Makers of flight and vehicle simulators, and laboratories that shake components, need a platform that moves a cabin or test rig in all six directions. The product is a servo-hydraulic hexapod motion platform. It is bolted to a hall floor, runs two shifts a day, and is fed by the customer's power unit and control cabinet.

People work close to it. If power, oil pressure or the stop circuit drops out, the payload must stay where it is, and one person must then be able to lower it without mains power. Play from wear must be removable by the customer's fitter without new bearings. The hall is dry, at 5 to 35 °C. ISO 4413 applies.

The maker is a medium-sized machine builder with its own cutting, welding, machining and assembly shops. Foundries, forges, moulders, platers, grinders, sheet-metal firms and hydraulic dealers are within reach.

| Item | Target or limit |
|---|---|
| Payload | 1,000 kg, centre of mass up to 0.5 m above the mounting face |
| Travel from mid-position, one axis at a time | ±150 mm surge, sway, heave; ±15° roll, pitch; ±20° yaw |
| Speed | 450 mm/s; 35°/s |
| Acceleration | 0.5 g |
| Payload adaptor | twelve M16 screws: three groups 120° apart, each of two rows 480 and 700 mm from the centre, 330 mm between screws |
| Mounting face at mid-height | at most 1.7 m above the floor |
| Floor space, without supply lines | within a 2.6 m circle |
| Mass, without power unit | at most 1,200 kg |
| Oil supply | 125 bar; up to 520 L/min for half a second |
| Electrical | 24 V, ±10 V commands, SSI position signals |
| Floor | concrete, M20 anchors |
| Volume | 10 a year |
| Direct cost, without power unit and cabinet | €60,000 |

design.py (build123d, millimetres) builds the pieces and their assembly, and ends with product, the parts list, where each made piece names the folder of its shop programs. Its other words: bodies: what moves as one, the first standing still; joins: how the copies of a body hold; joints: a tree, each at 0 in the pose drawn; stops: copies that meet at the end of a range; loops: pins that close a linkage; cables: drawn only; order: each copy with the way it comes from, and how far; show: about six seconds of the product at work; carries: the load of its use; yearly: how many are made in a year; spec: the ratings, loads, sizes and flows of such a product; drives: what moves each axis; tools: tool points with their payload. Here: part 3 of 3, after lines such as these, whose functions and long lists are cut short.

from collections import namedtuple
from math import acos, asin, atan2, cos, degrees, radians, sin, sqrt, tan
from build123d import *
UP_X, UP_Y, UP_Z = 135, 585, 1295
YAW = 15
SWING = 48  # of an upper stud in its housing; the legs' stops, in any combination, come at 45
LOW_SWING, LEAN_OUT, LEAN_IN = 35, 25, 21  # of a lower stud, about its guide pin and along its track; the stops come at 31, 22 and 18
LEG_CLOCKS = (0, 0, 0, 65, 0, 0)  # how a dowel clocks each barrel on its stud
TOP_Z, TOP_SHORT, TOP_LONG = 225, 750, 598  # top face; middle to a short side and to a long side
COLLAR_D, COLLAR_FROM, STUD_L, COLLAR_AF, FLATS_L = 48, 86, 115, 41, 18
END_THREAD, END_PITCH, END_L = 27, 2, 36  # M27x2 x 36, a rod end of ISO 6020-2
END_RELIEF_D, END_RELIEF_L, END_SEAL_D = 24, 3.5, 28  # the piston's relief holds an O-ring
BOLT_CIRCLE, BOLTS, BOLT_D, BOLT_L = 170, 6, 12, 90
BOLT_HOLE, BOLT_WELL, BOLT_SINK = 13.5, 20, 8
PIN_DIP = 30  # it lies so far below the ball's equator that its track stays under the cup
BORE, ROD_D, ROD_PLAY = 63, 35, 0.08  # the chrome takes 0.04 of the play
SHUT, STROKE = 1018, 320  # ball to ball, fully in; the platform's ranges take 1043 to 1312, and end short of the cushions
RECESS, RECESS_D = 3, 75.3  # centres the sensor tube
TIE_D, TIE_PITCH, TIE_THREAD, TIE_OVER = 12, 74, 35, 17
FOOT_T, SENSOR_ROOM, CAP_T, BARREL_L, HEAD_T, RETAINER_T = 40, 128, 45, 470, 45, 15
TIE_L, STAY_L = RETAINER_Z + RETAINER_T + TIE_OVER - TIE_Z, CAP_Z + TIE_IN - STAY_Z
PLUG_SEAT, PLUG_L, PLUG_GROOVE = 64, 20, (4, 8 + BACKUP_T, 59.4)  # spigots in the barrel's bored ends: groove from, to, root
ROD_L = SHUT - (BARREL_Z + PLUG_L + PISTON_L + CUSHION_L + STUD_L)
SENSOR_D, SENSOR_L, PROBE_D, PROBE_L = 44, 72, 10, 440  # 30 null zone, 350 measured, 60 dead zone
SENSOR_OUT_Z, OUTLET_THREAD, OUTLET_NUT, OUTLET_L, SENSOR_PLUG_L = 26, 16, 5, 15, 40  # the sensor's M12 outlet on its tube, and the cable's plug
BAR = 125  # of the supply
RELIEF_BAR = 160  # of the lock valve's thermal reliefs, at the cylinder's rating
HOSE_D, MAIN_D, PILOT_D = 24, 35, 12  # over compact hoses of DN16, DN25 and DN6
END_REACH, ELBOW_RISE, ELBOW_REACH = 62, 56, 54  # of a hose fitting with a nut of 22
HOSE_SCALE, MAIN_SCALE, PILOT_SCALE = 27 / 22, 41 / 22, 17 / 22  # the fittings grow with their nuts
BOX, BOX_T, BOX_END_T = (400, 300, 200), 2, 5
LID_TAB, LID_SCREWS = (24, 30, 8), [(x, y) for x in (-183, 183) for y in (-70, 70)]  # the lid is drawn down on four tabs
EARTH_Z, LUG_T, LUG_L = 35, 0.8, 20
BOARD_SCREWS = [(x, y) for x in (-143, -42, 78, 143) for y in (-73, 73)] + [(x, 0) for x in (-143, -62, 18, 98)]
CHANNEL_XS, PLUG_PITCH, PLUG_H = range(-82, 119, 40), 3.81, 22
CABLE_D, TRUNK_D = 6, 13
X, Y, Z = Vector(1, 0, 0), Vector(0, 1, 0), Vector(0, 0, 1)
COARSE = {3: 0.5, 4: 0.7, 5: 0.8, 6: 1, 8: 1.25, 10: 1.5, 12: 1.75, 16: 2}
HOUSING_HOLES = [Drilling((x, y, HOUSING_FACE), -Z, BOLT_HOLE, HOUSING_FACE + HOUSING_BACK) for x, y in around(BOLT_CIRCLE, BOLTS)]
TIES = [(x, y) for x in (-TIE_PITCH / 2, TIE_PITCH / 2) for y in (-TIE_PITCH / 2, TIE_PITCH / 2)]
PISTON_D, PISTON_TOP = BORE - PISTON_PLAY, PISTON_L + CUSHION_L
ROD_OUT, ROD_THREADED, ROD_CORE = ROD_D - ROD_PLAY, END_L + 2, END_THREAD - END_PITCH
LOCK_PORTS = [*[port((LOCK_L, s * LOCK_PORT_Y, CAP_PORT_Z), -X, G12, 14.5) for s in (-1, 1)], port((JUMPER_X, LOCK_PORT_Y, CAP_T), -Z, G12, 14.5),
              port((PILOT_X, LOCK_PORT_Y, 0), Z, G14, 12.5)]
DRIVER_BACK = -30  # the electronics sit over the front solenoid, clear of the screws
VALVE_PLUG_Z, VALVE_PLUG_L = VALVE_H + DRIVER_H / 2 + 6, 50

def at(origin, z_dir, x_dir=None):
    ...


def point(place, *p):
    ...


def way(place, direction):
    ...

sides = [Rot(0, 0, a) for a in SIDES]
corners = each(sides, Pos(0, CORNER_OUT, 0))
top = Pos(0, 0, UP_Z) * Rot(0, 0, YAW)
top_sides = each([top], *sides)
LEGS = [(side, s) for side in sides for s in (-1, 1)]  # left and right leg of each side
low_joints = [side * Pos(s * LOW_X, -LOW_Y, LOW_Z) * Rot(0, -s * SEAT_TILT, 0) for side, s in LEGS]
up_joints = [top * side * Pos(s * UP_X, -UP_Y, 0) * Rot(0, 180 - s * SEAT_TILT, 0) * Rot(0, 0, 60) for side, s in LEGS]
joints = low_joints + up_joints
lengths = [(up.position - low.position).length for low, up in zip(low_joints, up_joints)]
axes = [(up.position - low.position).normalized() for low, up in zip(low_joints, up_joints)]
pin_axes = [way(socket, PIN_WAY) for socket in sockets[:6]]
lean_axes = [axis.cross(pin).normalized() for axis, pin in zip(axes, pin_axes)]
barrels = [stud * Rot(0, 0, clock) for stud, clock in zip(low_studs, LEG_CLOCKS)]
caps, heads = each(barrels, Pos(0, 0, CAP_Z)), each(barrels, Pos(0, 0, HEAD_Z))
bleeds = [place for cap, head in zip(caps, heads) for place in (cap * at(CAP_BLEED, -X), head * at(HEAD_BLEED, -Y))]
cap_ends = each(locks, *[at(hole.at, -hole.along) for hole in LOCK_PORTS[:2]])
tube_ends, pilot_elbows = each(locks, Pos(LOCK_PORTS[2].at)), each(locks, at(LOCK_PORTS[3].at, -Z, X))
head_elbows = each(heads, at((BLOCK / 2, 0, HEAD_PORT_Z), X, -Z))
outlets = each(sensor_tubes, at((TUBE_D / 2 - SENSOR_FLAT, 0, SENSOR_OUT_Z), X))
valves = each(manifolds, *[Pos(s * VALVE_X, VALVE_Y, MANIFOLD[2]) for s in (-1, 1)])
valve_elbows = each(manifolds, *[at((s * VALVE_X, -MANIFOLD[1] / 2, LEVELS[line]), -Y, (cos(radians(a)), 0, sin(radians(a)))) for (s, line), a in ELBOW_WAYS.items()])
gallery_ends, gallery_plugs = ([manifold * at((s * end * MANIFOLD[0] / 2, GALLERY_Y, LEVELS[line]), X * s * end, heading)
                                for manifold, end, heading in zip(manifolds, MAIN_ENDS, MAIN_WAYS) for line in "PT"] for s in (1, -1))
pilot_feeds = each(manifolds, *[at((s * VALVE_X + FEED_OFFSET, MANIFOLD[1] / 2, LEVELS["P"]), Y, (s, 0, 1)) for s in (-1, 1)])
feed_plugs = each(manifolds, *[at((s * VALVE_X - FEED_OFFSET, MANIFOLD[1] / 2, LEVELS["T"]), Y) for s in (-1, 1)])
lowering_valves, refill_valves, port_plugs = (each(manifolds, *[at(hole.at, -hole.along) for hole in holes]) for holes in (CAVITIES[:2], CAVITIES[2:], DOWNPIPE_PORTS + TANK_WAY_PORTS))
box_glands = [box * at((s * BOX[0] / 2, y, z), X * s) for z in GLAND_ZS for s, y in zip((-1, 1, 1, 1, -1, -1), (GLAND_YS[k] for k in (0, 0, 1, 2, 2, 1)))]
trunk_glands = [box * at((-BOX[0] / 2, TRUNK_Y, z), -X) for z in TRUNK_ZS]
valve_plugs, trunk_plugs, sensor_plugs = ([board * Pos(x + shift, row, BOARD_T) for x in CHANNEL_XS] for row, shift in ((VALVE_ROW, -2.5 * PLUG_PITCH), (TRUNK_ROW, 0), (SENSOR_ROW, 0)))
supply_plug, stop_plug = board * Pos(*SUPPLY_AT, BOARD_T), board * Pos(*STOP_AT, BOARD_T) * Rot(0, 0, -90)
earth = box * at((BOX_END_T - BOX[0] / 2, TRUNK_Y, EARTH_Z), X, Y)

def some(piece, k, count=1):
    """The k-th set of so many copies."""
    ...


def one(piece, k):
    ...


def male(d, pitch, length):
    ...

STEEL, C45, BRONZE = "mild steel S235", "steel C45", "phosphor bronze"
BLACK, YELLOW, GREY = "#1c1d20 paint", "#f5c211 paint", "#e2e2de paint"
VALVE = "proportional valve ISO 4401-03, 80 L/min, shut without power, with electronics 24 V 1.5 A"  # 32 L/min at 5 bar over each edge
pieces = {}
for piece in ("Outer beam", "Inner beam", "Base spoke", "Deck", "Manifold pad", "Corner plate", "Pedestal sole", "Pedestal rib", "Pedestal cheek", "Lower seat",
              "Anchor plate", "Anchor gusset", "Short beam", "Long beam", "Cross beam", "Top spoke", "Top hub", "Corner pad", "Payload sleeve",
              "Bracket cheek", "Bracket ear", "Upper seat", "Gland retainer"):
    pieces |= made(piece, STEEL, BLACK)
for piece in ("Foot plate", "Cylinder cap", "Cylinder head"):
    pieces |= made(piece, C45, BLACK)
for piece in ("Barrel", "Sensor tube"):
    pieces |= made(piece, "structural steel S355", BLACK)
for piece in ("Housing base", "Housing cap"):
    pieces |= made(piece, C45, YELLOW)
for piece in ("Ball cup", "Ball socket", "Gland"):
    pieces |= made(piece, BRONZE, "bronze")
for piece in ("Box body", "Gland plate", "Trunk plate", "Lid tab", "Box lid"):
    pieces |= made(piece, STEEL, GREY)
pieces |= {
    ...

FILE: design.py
    "Sensor plug": {"bought": "M12 cable plug, 8 poles, screened", "material": "PA6", "finish": "black plastic", "grams": 20,
                    "threads": [{"male": False, "d": 12, "pitch": 1, "from": [0, 0, -8], "to": [0, 0, 0]}]},
    "Lock valve": {"bought": "double check valve opened by an external pilot, 3:1, pilot pistons sealed and vented to the air, flanged, G1/2, 80 L/min at 10 bar, 350 bar, "
                             f"with a thermal relief of {RELIEF_BAR} bar across each check",
                   "material": C45, "finish": BLACK, "grams": 1500,
                   "threads": [{"male": False, "d": hole.thread, "pitch": hole.pitch, "from": hole.at, "to": Vector(hole.at) + hole.along * hole.threaded} for hole in LOCK_PORTS]},
    "Position magnet": {"bought": "ring magnet 33 x 13.5 with its non-magnetic spacer", "material": "PA6-GF30", "finish": "black plastic", "grams": 20},
    # Body and driver are one bought valve, with its four port O-rings
    "Valve body": {"bought": VALVE, "material": "cast iron", "finish": BLACK, "grams": 2400},
    "Valve driver": {"bought": VALVE, "material": "aluminium A380", "finish": "aluminium", "grams": 400},
    "Valve connector": {"bought": "header MCV 1.5/5-G-3.81 with plug", "material": "PA6", "finish": "green plastic", "grams": 6},
    "Stop connector": {"bought": "header MCV 1.5/4-G-3.81 with plug", "material": "PA6", "finish": "green plastic", "grams": 5},
    "Signal connector": {"bought": "header MCV 1.5/6-G-3.81 with plug", "material": "PA6", "finish": "green plastic", "grams": 7},
    "Supply connector": {"bought": "header MSTBVA 2.5/3-G-5.08 with plug, 12 A", "material": "PA6", "finish": "green plastic", "grams": 8},
    "Cable gland": {"bought": "EMC cable gland M12x1.5", "material": "brass C360", "finish": "nickel", "grams": 16, "threads": male(12, 1.5, -8)},
    "Trunk gland": {"bought": "EMC cable gland M20x1.5", "material": "brass C360", "finish": "nickel", "grams": 40, "threads": male(20, 1.5, -8)},
}


def end_thread(is_male, start, end):
    return {"male": is_male, "d": END_THREAD, "pitch": END_PITCH, "from": [0, 0, start], "to": [0, 0, end]}


pieces["Ball stud"]["threads"] = pieces["Guided ball stud"]["threads"] = [end_thread(True, STUD_L + END_RELIEF_L, STUD_L + END_L)]
pieces["Piston"]["threads"] = [end_thread(True, PISTON_TOP + END_RELIEF_L, PISTON_TOP + END_L)]
pieces["Piston rod"]["threads"] = [end_thread(False, END_RELIEF_L, ROD_THREADED), end_thread(False, ROD_L, ROD_L - ROD_THREADED)]
for piece, length in (("Tie rod", TIE_L), ("Stay rod", STAY_L)):
    pieces[piece]["threads"] = [male(TIE_D, COARSE[TIE_D], TIE_THREAD)[0] | {"from": [0, 0, z], "to": [0, 0, z + TIE_THREAD]} for z in (0, length - TIE_THREAD)]
pieces["Stud nut"]["threads"] = [end_thread(False, 0, 23.8)]
SIX = range(6)


def all_of(piece, count):
    return some(piece, 0, count)


def housing(j):
    single = ("Housing base", "Housing cap", "Joint shim", "Ball socket", "Ball cup", "Grease nipple")
    return [*[one(piece, j) for piece in single], *some("Closing screw", j, 2), *some("Housing bolt", j, BOLTS)]


def barrel_parts(k):
    single = ("Guided ball stud", "Clocking dowel", "Foot plate", "Stud nut", "Sensor tube", "Cylinder cap", "Lock valve", "Lock valve O-ring", "Barrel", "Cylinder head", "Gland",
              "Gland retainer", "Gland back-up ring", "Rod guide", "Wiper", "Weep plug", "Position sensor", "Sensor O-ring", "Sensor outlet", "Sensor plug",
              "Tube coupling", "Tube elbow", "Jumper tube", "Pilot elbow")
    several = {"Tie rod": 4, "Stay rod": 4, "Tie rod nut": 8, "Lock valve screw": 4, "Barrel O-ring": 2, "Barrel back-up ring": 2, "Gland O-ring": 2, "Rod seal": 2,
               "Bleed ball": 2, "Bleed screw": 2, "Hose end": 2}
    return [one(piece, k) for piece in single] + [copy for piece, count in several.items() for copy in some(piece, k, count)]


def rod_parts(k):
    single = ("Piston", "Piston rod", "Piston seal", "Piston O-ring", "Position magnet", "Rod plug")
    return [*[one(piece, k) for piece in single], *some("Wear band", k, 2), *some("Magnet screw", k, 2), one("Ball stud", k)]


TOP_COUNTS = {"Short beam": 3, "Long beam": 3, "Cross beam": 3, "Top spoke": 3, "Top hub": 1, "Corner pad": 3, "Payload sleeve": 12, "Payload screw": 6,
              "Bracket cheek": 6, "Bracket ear": 6, "Upper seat": 6, "Bracket screw": 12, "Bracket dowel": 6}
bodies = {"base": ["Deck-1"], "platform": [copy for piece, count in TOP_COUNTS.items() for copy in all_of(piece, count)] + [copy for k in SIX for copy in housing(6 + k)]}
for k in SIX:
    bodies |= {f"pin {k + 1}": [one("Guide pin", k)], f"barrel {k + 1}": barrel_parts(k), f"rod {k + 1}": rod_parts(k)}

# The frames' seams are MAG welds, ground flush round the payload sleeves; the box is TIG-welded. No beads are drawn
# Jigs hold the twelve seats by their pilots and tapped holes for welding; the controller takes the balls' centres as surveyed afterwards.
welds = []
for n in range(3):
    last, ahead = (n + 2) % 3, (n + 1) % 3  # a side runs from the corner ahead to the last one
    welds += [(one("Outer beam", n), one("Inner beam", n)), (one("Base spoke", n), one("Inner beam", n)), ("Deck-1", one("Base spoke", n)),
              (one("Manifold pad", n), one("Outer beam", n)), (one("Manifold pad", n), one("Inner beam", n)),
              (one("Pedestal sole", n), one("Corner plate", n)), (one("Pedestal rib", n), one("Corner plate", n)), (one("Pedestal rib", n), one("Pedestal sole", n))]
    for k, corner in ((2 * n, ahead), (2 * n + 1, last)):
        welds += [(one(beam, n), one(plate, corner)) for beam in ("Outer beam", "Inner beam") for plate in ("Corner plate", "Pedestal sole")]
        welds += [(cheek, other) for cheek in some("Pedestal cheek", k, 2) for other in (one("Pedestal sole", corner), one("Lower seat", k))]
        welds += [(one("Anchor plate", k), one("Outer beam", n))]
        welds += [(gusset, other) for gusset in some("Anchor gusset", k, 2) for other in (one("Anchor plate", k), one("Outer beam", n))]
        welds += [(one(piece, k), cheek) for piece in ("Bracket ear", "Upper seat") for cheek in some("Bracket cheek", n, 2)]
    welds += [(one(beam, n), one("Long beam", m)) for beam in ("Short beam", "Cross beam") for m in (n, last)]
    welds += [(one("Top spoke", n), one("Cross beam", n)), (one("Top spoke", n), "Top hub-1"), (one("Corner pad", n), one("Short beam", n)), (one("Corner pad", n), one("Cross beam", n))]
    welds += [(sleeve, one("Short beam" if m < 2 else "Cross beam", n)) for m, sleeve in enumerate(some("Payload sleeve", n, 4))]
welds += [("Gland plate-1", "Box body-1"), ("Trunk plate-1", "Box body-1")]
welds += [(one("Lid tab", m), "Gland plate-1" if x > 0 else "Trunk plate-1") for m, (x, _) in enumerate(LID_SCREWS)]
# Studs, pistons, rods, the stud nuts (400 N m) and all screws are set with threadlocker, and tie and stay rods are drawn to 15 kN each; no join says so
CONNECTORS = [*all_of("Valve connector", 6), *all_of("Signal connector", 12), "Supply connector-1", "Stop connector-1"]
joins = [*[[*pair, "weld"] for pair in welds],
         *[[standoff, "Box body-1", "press"] for standoff in all_of("Standoff", len(BOARD_SCREWS))],
         *[[connector, "Junction board-1", "solder"] for connector in CONNECTORS],
         *[[one("Bracket dowel", k), one("Corner pad", k // 2), "press"] for k in SIX],
         *[[one("Jumper tube", k), one(end, k), "crimp"] for k in SIX for end in ("Tube coupling", "Tube elbow")],  # the nuts draw the cutting rings into the tube
         ["Lid gasket-1", "Box lid-1", "glue"]]


def about(middle, swing):
    """The range of a stud that would stand square in its housing at that angle, in radians."""
    return [round(degrees(middle) + s * swing, 1) for s in (-1, 1)]


# Each leg: the guide pin makes the lower ball a universal joint, then the piston slides, and the upper ball is free.
tree, stops = [], []
for k in SIX:
    n, centre = k + 1, low_joints[k].position
    travel = [SHUT - lengths[k], SHUT + STROKE - lengths[k]]
    swung = asin(lean_axes[k].dot(way(low_joints[k], Z)) / cos(radians(PIN_DIP)))
    leant = 90 + PIN_DIP - degrees(acos(axes[k].dot(pin_axes[k])))
    tree += [{"name": f"swing {n}", "type": "hinge", "on": "base", "moves": f"pin {n}", "at": centre, "axis": pin_axes[k], "range": about(-swung, LOW_SWING)},
             {"name": f"lean {n}", "type": "hinge", "on": f"pin {n}", "moves": f"barrel {n}", "at": centre, "axis": lean_axes[k],
              "range": [round(end - leant, 1) for end in (-LEAN_OUT, LEAN_IN)]},
             {"name": f"leg {n}", "type": "slide", "on": f"barrel {n}", "moves": f"rod {n}", "at": heads[k].position, "axis": axes[k], "range": travel}]
    stops += [{"joint": f"leg {n}", "at": end, "between": [one("Piston", k), one(block, k)]} for end, block in zip(travel, ("Cylinder cap", "Cylinder head"))]
square = way(up_joints[0], -Z)
across = square.cross(Y).normalized()
tree.append({"name": "top ball", "type": "ball", "on": "rod 1", "moves": "platform", "at": up_joints[0].position, "axis": square,
             "range": {"tilt": about(atan2(-axes[0].dot(square.cross(across)), axes[0].dot(square)), SWING), "lean": about(asin(axes[0].dot(across)), SWING), "turn": [-90, 90]}})
loops = [{"between": [f"rod {k + 1}", "platform"], "type": "ball", "at": up_joints[k].position, "axis": axes[k]} for k in range(1, 6)]

# At 125 bar a leg pulls 27 kN on the ring round its rod, and pushes 39 kN; the rated load at 0.5 g asks 10 kN.
# At 410 mm/s, which is 450 mm/s of heave, a leg passes 77 L/min: 6.4 m/s in its hose and 8.3 in drillings and fittings; two legs make 5.2 m/s in their mains.
# The cap's side then loses 49 bar and the rod's 25; with load and seals that is about 78 of the 125 bar going out, and 97 coming in empty. A leg has no brake: its lock valve holds it.
PUSH, PULL = (round(BAR / 10 * 3.1416 * area / 4, -2) for area in (BORE ** 2, BORE ** 2 - ROD_D ** 2))
drives = [{"joint": f"leg {k + 1}", "by": [one("Barrel", k), one("Piston", k)], "rated": PULL, "peak": PUSH, "speed": 410, "brake": False} for k in SIX]


def put(what, direction, travel, **more):
    return {"put": [what] if isinstance(what, str) else what, "from": direction, "travel": travel, **more}


def group(name, steps, direction, travel, **more):
    return [{"group": name, "steps": steps}, put("@" + name, direction, travel, **more)]


def screw_in(names, places, travel):
    return [put(name, way(place, Z), travel) for name, place in zip(names, places)]


def joint_steps(j):
    """A ball joint is shimmed and shut on the bench; a lower one then goes on its seat, and an upper one into its rod."""
    up = way(joints[j], Z)
    steps = [{"put": [one("Housing base", j)]}, put(one("Grease nipple", j), way(joints[j], -Y), 40)]
    if j < 6:
        along, fitted, down_track = axes[j], up, (up - lean_axes[j] * up.dot(lean_axes[j])).normalized()
        steps += [put(one("Socket dowel", j), up, 60), put(one("Ball socket", j), up, 50), put(one("Guide pin", j), -pin_axes[j], 130), put(one("Guided ball stud", j), down_track, 80)]
    else:
        along, fitted = -axes[j - 6], axes[j - 6]
        steps += [put(one("Ball socket", j), up, 50), put(one("Ball stud", j - 6), up, 80)]
    steps += [*[{"put": [one(ring, j)], "path": [up * 30, along * 160]} for ring in ("Ball cup", "Joint shim", "Housing cap")], put(some("Closing screw", j, 2), -up, 70)]
    return group(f"joint {j + 1}", steps, fitted, 50)


def upper_bolt_steps(k):
    """Each bolt is brought in from its own side of the leg."""
    joint, inward = up_joints[k], way(top_sides[k // 2], Y)
    return [{"put": [bolt], "path": [way(joint, Z) * (BOLT_L + BOLT_SINK + 5), inward * (200 if way(joint, hole.at).dot(inward) > 1 else -200)]}
            for bolt, hole in zip(some("Housing bolt", 6 + k, BOLTS), HOUSING_HOLES)]


def bleed_steps(b):
    return [put(one(piece, b), way(bleeds[b], Z), 25) for piece in ("Bleed ball", "Bleed screw")]

def cylinder_steps(k):
    """The head goes on over the rod's lower end, before the piston, so that its seals meet a lead-in and never the flats."""
    up, out, n = axes[k], way(caps[k], X), k + 1
    cap = [{"put": [one("Cylinder cap", k)]}, {"put": [one("Barrel back-up ring", 2 * k)], "in_place": "wound"}, put(one("Barrel O-ring", 2 * k), up, 30), *bleed_steps(2 * k),
           *group(f"lock {n}", [{"put": [one("Lock valve", k)]}, put(one("Lock valve O-ring", k), -out, 10)], out, 20), put(some("Lock valve screw", k, 4), out, 60),
           put(some("Hose end", k, 2), out, 20), put(one("Tube coupling", k), up, 20), put(one("Pilot elbow", k), -up, 20)]
    piston = [{"put": [one("Piston", k)]}, put(one("Piston seal", k), up, 130), {"put": some("Wear band", k, 2), "in_place": "wound"},
              put(one("Position magnet", k), -up, 25), put(some("Magnet screw", k, 2), -up, 30), put(one("Piston O-ring", k), up, 45)]
    gland = [{"put": [one("Gland", k)]}, put(some("Rod seal", k, 2), -up, 30), {"put": [one("Rod guide", k)], "in_place": "wound"}, put(one("Wiper", k), up, 20),
             put(some("Gland O-ring", k, 2), -up, 40), {"put": [one("Gland back-up ring", k)], "in_place": "wound"}]
    head = [{"put": [one("Cylinder head", k)]}, {"put": [one("Barrel back-up ring", 2 * k + 1)], "in_place": "wound"}, put(one("Barrel O-ring", 2 * k + 1), -up, 30),
            *group(f"gland {n}", gland, up, 60), *bleed_steps(2 * k + 1), put(one("Weep plug", k), way(heads[k], -X), 20), put(one("Tube elbow", k), out, 20)]
    rod = [{"put": [one("Piston rod", k)]}, put(one("Rod plug", k), up, 70), *group(f"head {n}", head, -up, ROD_L), *group(f"piston {n}", piston, -up, 50)]
    tube = [{"put": [one("Sensor tube", k)]}, put(one("Sensor outlet", k), out, 20)]
    return [*cap, put(one("Barrel", k), up, 30), put(one("Jumper tube", k), up, 30), *group(f"rod and head {n}", rod, up, BARREL_L), put(one("Gland retainer", k), up, ROD_L),
            put(some("Tie rod", k, 4), up, TIE_L), put(some("Tie rod nut", k, 8)[4:], up, 25),
            put(one("Sensor O-ring", k), -up, 10), put(one("Position sensor", k), -up, PROBE_L + 20), put(some("Stay rod", k, 4), -up, 30), *group(f"tube {n}", tube, -up, 150)]


def base_steps():
    steps = [{"put": ["Inner beam-1"]}, put("Outer beam-1", Z, 120), put("Base spoke-1", Z, 120), put("Deck-1", Z, 30)]
    for n in (1, 2):
        steps += [put(one(piece, n), way(sides[n], -Y), 150) for piece in ("Base spoke", "Inner beam", "Outer beam")]
    for n in range(3):
        steps += [put(one("Pedestal sole", n), Z, 30), put(one("Pedestal rib", n), Z, 30), put(one("Corner plate", n), way(corners[n], Y), 30), put(one("Manifold pad", n), Z, 30)]
    for k, (side, _) in enumerate(LEGS):
        steps += [put(some("Pedestal cheek", k, 2), Z, 30), put(one("Lower seat", k), Z, 60), put(one("Anchor plate", k), way(side, -Y), 30), put(some("Anchor gusset", k, 2), Z, 30)]
    return steps


def manifold_steps(n):
    steps = [{"put": [one("Manifold", n)]}]
    for piece, places in (("Port plug", port_plugs), ("Feed plug", feed_plugs), ("Main plug", gallery_plugs), ("Lowering valve", lowering_valves), ("Refill valve", refill_valves),
                          ("Pilot feed", pilot_feeds), ("Hose elbow", valve_elbows), ("Main elbow", gallery_ends)):
        count = len(places) // 3
        steps += screw_in(some(piece, n, count), places[n * count:], 30)
    steps = [*group(f"manifold {n + 1}", steps, Z, 50), put(some("Manifold screw", n, 4), Z, 150)]
    for k in (2 * n, 2 * n + 1):
        steps += [put([one("Valve body", k), one("Valve driver", k)], Z, 30), put(some("Valve screw", k, 4), Z, 60)]
    return steps


def box_steps():
    count = len(BOARD_SCREWS)
    shell = [{"put": ["Box body-1"]}, put(all_of("Standoff", count), -Z, 20), put("Gland plate-1", X, 20), put("Trunk plate-1", -X, 20),
             put(all_of("Lid tab", 4), Z, 20), *screw_in(all_of("Cable gland", 12), box_glands, 20), put(all_of("Trunk gland", 2), -X, 20),
             put("Earth lug-1", X, 20), put("Earth screw-1", X, 20)]
    return [*group("box", shell, Z, 30), put(all_of("Box screw", 4), Z, BOX[2]), *group("board", [{"put": ["Junction board-1"]}, put(CONNECTORS, Z, 20)], Z, BOX[2]),
            put(all_of("Board screw", count), Z, BOX[2]), *group("lid", [{"put": ["Box lid-1"]}, put("Lid gasket-1", -Z, 40)], Z, 40),
            put(all_of("Lid screw", 4), Z, 20)]


def platform_steps():
    steps = [{"put": ["Top hub-1"]}]
    for piece in ("Top spoke", "Cross beam", "Long beam", "Short beam"):
        steps += [put(one(piece, n), Z, 70) for n in range(3)]
    steps += [put(all_of("Corner pad", 3), -Z, 30), put(all_of("Payload sleeve", 12), Z, 60), put(all_of("Payload screw", 6), Z, 80)]
    for n in range(3):
        inward = way(top_sides[n], Y)
        bracket = [{"put": [one("Bracket cheek", 2 * n)]}, *[put(one(piece, k), inward, 30) for piece in ("Upper seat", "Bracket ear") for k in (2 * n, 2 * n + 1)],
                   put(one("Bracket cheek", 2 * n + 1), inward, 30)]
        steps += [put(some("Bracket dowel", n, 2), -Z, 30), *group(f"bracket {n + 1}", bracket, -Z, 30), put(some("Bracket screw", n, 4), -Z, 50)]
    return steps


def leg_steps(k):
    """The foot plate is made fast on its stud while spanner and socket have room; the cylinder, filled, bled and tested, then stands on it."""
    up = axes[k]
    return [*joint_steps(k), put(some("Housing bolt", k, BOLTS), way(low_joints[k], Z), BOLT_L + BOLT_SINK + 5),
            put(one("Clocking dowel", k), up, 50), put(one("Foot plate", k), up, 50), put(one("Stud nut", k), up, 40),
            *group(f"cylinder {k + 1}", cylinder_steps(k), up, 70),
            *[{"put": [nut], "path": [up * -20, way(barrels[k], tie) * 2]} for nut, tie in zip(some("Tie rod nut", k, 8), TIES)],
            put(one("Sensor plug", k), way(outlets[k], Z), 15), *joint_steps(6 + k)]


# A fixture holds the legs while a crane lowers the platform onto their pilots.
order = [*base_steps(), *box_steps(), *[step for n in range(3) for step in manifold_steps(n)], *[step for k in SIX for step in leg_steps(k)],
         *group("platform", platform_steps(), Z, 250), *[step for k in SIX for step in upper_bolt_steps(k)]]


def pose(x=0, y=0, z=0, roll=0, pitch=0, yaw=0):
    """The six legs' travel from where they are drawn, for a pose of the platform counted from the middle of its range."""
    shift = Pos(x, y, UP_Z + z) * Rot(roll, pitch, yaw) * top.inverse()
    return {f"leg {k + 1}": round(((shift * up_joints[k]).position - low_joints[k].position).length - lengths[k], 1) for k in SIX}


show = [{"move": pose(**target), "seconds": 0.8} for target in (
    {"z": -150}, {"z": 150}, {"x": 150}, {"y": -150}, {"roll": 15}, {"pitch": -15}, {"yaw": -20}, {"yaw": YAW})]


def cable(d, finish, *nodes):
    """Through (body, point) nodes; one without a direction of its own heads between its neighbours."""
    spots, through = [Vector(node[1]) for node in nodes], []
    for k, (body, _, *given) in enumerate(nodes):
        heading = given[0] if given else (spots[k] - spots[k - 1]).normalized() + (spots[k + 1] - spots[k]).normalized()
        through.append([body, spots[k], Vector(heading).normalized()])
    return {"d": d, "finish": finish, "through": through}


def mouth(body, place, reach, sense):
    """The node at the end of a straight fitting, gland or plug; sense 1 leaves it, and -1 enters it."""
    return body, point(place, 0, 0, reach), way(place, Z) * sense


def elbow_mouth(body, place, sense, k):
    return body, point(place, ELBOW_REACH * k, 0, ELBOW_RISE * k), way(place, X) * sense


def laid(place, *spots):
    return [("base", point(place, *spot)) for spot in spots]


# The hoses are of the compact kind: A and B of the legs bend to R75, their pilots X to R40, and the mains to R150.
CURL = [(-7, -799, 58), (-23, -830, 29), (-27, -871, 15), (-14, -915, 14), (17, -948, 19), (54, -962, 26), (122, -958, 40)]  # of a right leg's hose B on the floor
HOSE_LOOPS = {-1: {"A": [(-170, -785, 310), (-185, -765, 395), (-150, -710, 460), (-90, -600, 455), (-120, -520, 390), (-210, -510, 350)],
                   "B": [(-200, -785, 225), (-225, -755, 310), (-170, -695, 380), (-85, -590, 375), (-105, -495, 340), (-200, -455, 330)],
                   "X": [(-120, -495, 305), (-195, -420, 275), (-335, -455, 175)]},
              1: {"A": [(230, -800, 85), (355, -805, 65), (435, -775, 145), (405, -710, 270), (325, -575, 385)],
                  "B": [*CURL, (200, -925, 70), (300, -850, 140), (305, -725, 260), (310, -615, 385)],
                  "X": [(140, -490, 330), (215, -410, 345), (320, -405, 340)]}}
SPUN_LOOPS = {"A": [(235, -795, 100), (360, -835, 80), (465, -910, 190), (465, -890, 380)],
              "B": [*CURL, (220, -960, 55), (345, -960, 130), (415, -945, 260), (445, -900, 420)],
              "X": [(170, -580, 310), (255, -720, 310), (365, -850, 335)]}
TRUNK_WAY = [(-390, -190, 250), (-455, -430, 205), (-410, -660, 150), (-430, -800, 110), (-435, -890, 25), (-400, -1020, 7)]
SUPPLY_WAYS = [[(-330, -200, 215), (-330, -800, 175), (-250, -1205, 45), (50, -1510, 25), (450, -1585, 20)],
               [(-300, -205, 180), (-275, -790, 125), (-200, -1185, 40), (70, -1465, 25), (450, -1540, 20)],
               [(155, -945, 220), (130, -1200, 90), (245, -1395, 30), (475, -1475, 20)],
               [(180, -925, 185), (175, -1180, 90), (275, -1350, 35), (485, -1430, 20)],
               [(360, -140, 215), (290, -480, 210), (225, -825, 170), (205, -1105, 95), (300, -1300, 40), (520, -1390, 20)],
               [(365, -140, 160), (310, -480, 160), (260, -815, 135), (245, -1085, 75), (340, -1265, 35), (545, -1345, 20)]]
CHANNELS = (0, 5, 4, 3, 2, 1)  # of the board, for each leg

# Oil: 125 bar from the power unit, whose accumulators give the 460 L/min of a full-speed heave, for half a second at a time.
#   Each manifold has a pressure and a return hose of its own, of DN25.
#   Valve k: A through the lock valve to the cap end of leg k, B through the lock valve and the steel jumper tube to its head.
#   A pilot hose from the manifold's pressure gallery holds both checks wide open, whatever A and B do: their pistons are vented, and 63 bar opens them against 181, the most that a leg sees at work.
#   When the mains are vented the checks seat, and the leg stays. A burst hose shows as a following error, and the leg runs on for the 0.1 s that this takes.
#   Oil that warms in a locked leg passes the relief across its check, into its hose, and seeps past the valve's spool to the return.
#   To let the platform down without power, open the knobs on the manifolds' ends, which join A and B to the return; nothing moves yet. Then stand clear, and raise the mains
#   with the power unit's hand pump until the checks open, at 20 to 63 bar: the legs sink at 7 mm/s under the rated load, until the pump is released.
# Stop button, gate or mains failure: the cabinet's two-channel safety relay gives the controller 0.2 s, on buffered 24 V, to brake the legs at 0.5 g.
#   Then, and at once on a following error, it drops both enable lines, the pump's contactors and the power unit's safety block, which shuts off the supply and vents the mains to tank.
#   Cabinet and power unit stand apart
# Rail 24 V, 10 A from the cabinet, which has the mains and this rail's fuse: power trunk to the supply connector J1 (1 plus, 2 return, 3 earth).
#   It reaches the valves (1.5 A each, behind 2 A fuses F1 to F6) in two banks of three, each through two force-guided 8 A relays in series (K1 and K2, K3 and K4).
#   Stop connector J20: 1 enable A (K1, K3), 2 enable B (K2, K4), 3 and 4 the four break contacts in series; the safety relay won't reset unless all four have dropped.
#   Without power the valves shut. A service lamp behind each valve fuse is read with the lid off. There are no brakes or fans.
# Rail 24 V, 0.6 A, never switched: the six position sensors, each behind a fuse of its own (F7 to F12).
# Signal trunk, 18 pairs to J14 to J19: for each leg a +-10 V command (valve cable, J2 to J7) and SSI clock and data (sensor cable, J8 to J13, M12 plug on the leg).
# Earth: the power trunk's earth core goes to the box's earth screw, and from there by J1 to pole 5 of each valve; every screen ends all round in its EMC gland, on bare steel.
cables = []
for k, (side, s) in enumerate(LEGS):
    barrel, channel, loop = f"barrel {k + 1}", CHANNELS[k], SPUN_LOOPS if LEG_CLOCKS[k] else HOSE_LOOPS[s]
    for m, line in enumerate("AB"):
        cables.append(cable(HOSE_D, "black rubber", elbow_mouth("base", valve_elbows[2 * k + m], 1, HOSE_SCALE), *laid(side, *loop[line]),
                            mouth(barrel, cap_ends[2 * k + m], END_REACH * HOSE_SCALE, -1)))
    cables.append(cable(PILOT_D, "black rubber", elbow_mouth("base", pilot_feeds[k], 1, PILOT_SCALE), *laid(side, *loop["X"]), elbow_mouth(barrel, pilot_elbows[k], -1, PILOT_SCALE)))
    inside = [[mouth("base", gland, 22, -1), mouth("base", gland, -12, -1), ("base", point(plug, 0, 0, PLUG_H + rise) + way(gland, Z) * 28, way(gland, -Z)), mouth("base", plug, PLUG_H, -1)]
              for gland, plug, rise in ((box_glands[k], valve_plugs[channel], 55), (box_glands[6 + k], sensor_plugs[channel], 30))]
    valve_from = valves[k] * at((0, DRIVER_BACK, VALVE_PLUG_Z), Y)
    cables.append(cable(CABLE_D, "black plastic", mouth("base", valve_from, VALVE_PLUG_L, 1), *laid(side, (s * 70, -480, 320), (s * 130, -370, 280)), *laid(box_glands[k], (0, 0, 80)), *inside[0]))
    cables.append(cable(CABLE_D - 2, "black plastic", mouth(barrel, caps[k], RECESS - SENSOR_L, -1), mouth(barrel, outlets[k], -8, 1)))
    cables.append(cable(CABLE_D, "black plastic", mouth(barrel, outlets[k], OUTLET_L + SENSOR_PLUG_L, 1),
                        (barrel, point(outlets[k], 0, 0, 110) - Z * 25), *laid(side, (s * 440, -590, 230), (s * 400, -560, 125), (s * 270, -400, 110)), *laid(box_glands[6 + k], (0, 0, 85)), *inside[1]))
for m in (0, 1):
    *trail, last = laid(Location(), *[(x + 30 * m, y, z) for x, y, z in TRUNK_WAY])
    cables.append(cable(TRUNK_D, "light grey plastic", mouth("base", trunk_glands[m], -30, 1), mouth("base", trunk_glands[m], 30, 1), *trail, (*last, -Y)))
for end, spots in zip(gallery_ends, SUPPLY_WAYS):
    *trail, last = laid(sides[1], *spots)
    cables.append(cable(MAIN_D, "black rubber", elbow_mouth("base", end, 1, MAIN_SCALE), *trail, (*last, way(sides[1], X))))
for plug in trunk_plugs:
    cables.append(cable(5, "light grey plastic", mouth("base", trunk_glands[0], -30, -1), ("base", point(plug, 0, -30, PLUG_H + 60)), mouth("base", plug, PLUG_H, -1)))
power_in, lug_end = mouth("base", trunk_glands[1], -30, -1), point(earth, LUG_L, 0, 2.5)
for pole, colour, start in ((-1, "red", power_in), (0, "blue", power_in), (1, "green", ("base", lug_end, Y))):
    cables.append(cable(3, f"{colour} plastic", start, ("base", point(supply_plug, pole * 5.08, -30, PLUG_H + 25)), mouth("base", supply_plug * Pos(pole * 5.08, 0, 0), PLUG_H, -1)))
cables.append(cable(3, "green plastic", power_in, ("base", lug_end + Vector(20, 35, 20)), ("base", lug_end, -Y)))
cables.append(cable(4, "black plastic", power_in, ("base", point(stop_plug, 35, 0, PLUG_H + 35)), mouth("base", stop_plug, PLUG_H, -1)))

# From a manifold's pressure main to both its pilots; through a lock valve into the cap end of its leg; and through it and the jumper tube to the head.
flows = [{"of": "oil", "bar": BAR, "in": start, "out": end, "bore": bore} for start, end, bore in (
    *[(point(gallery_ends[0], 0, 0, -5), point(feed, 0, 0, -5), 4) for feed in pilot_feeds[:2]],
    (point(cap_ends[0], 0, 0, -5), point(caps[0], 20, 0, CAP_T + PLUG_L + 10), 10),
    (point(cap_ends[1], 0, 0, -5), point(head_elbows[0], 0, 0, -5), 10))]

product = {
    "name": "Six-axis servo-hydraulic motion platform",
    "yearly": 10,
    "pieces": pieces, "bodies": bodies, "joins": joins, "joints": tree, "loops": loops, "stops": stops, "drives": drives,
    "tools": [{"on": "Top hub-1", "at": [0, 0, UP_Z + TOP_Z], "payload_kg": 1000}],
    "carries": [{"on": all_of("Short beam", 3) + all_of("Cross beam", 3), "newtons": 9810}],
    "cables": cables, "order": order, "show": show,
    "spec": {"grams": 950000,
             "volts": 24, "flows": flows, "loads": [{"in": "Barrel-1", "bar": BAR}]},
}
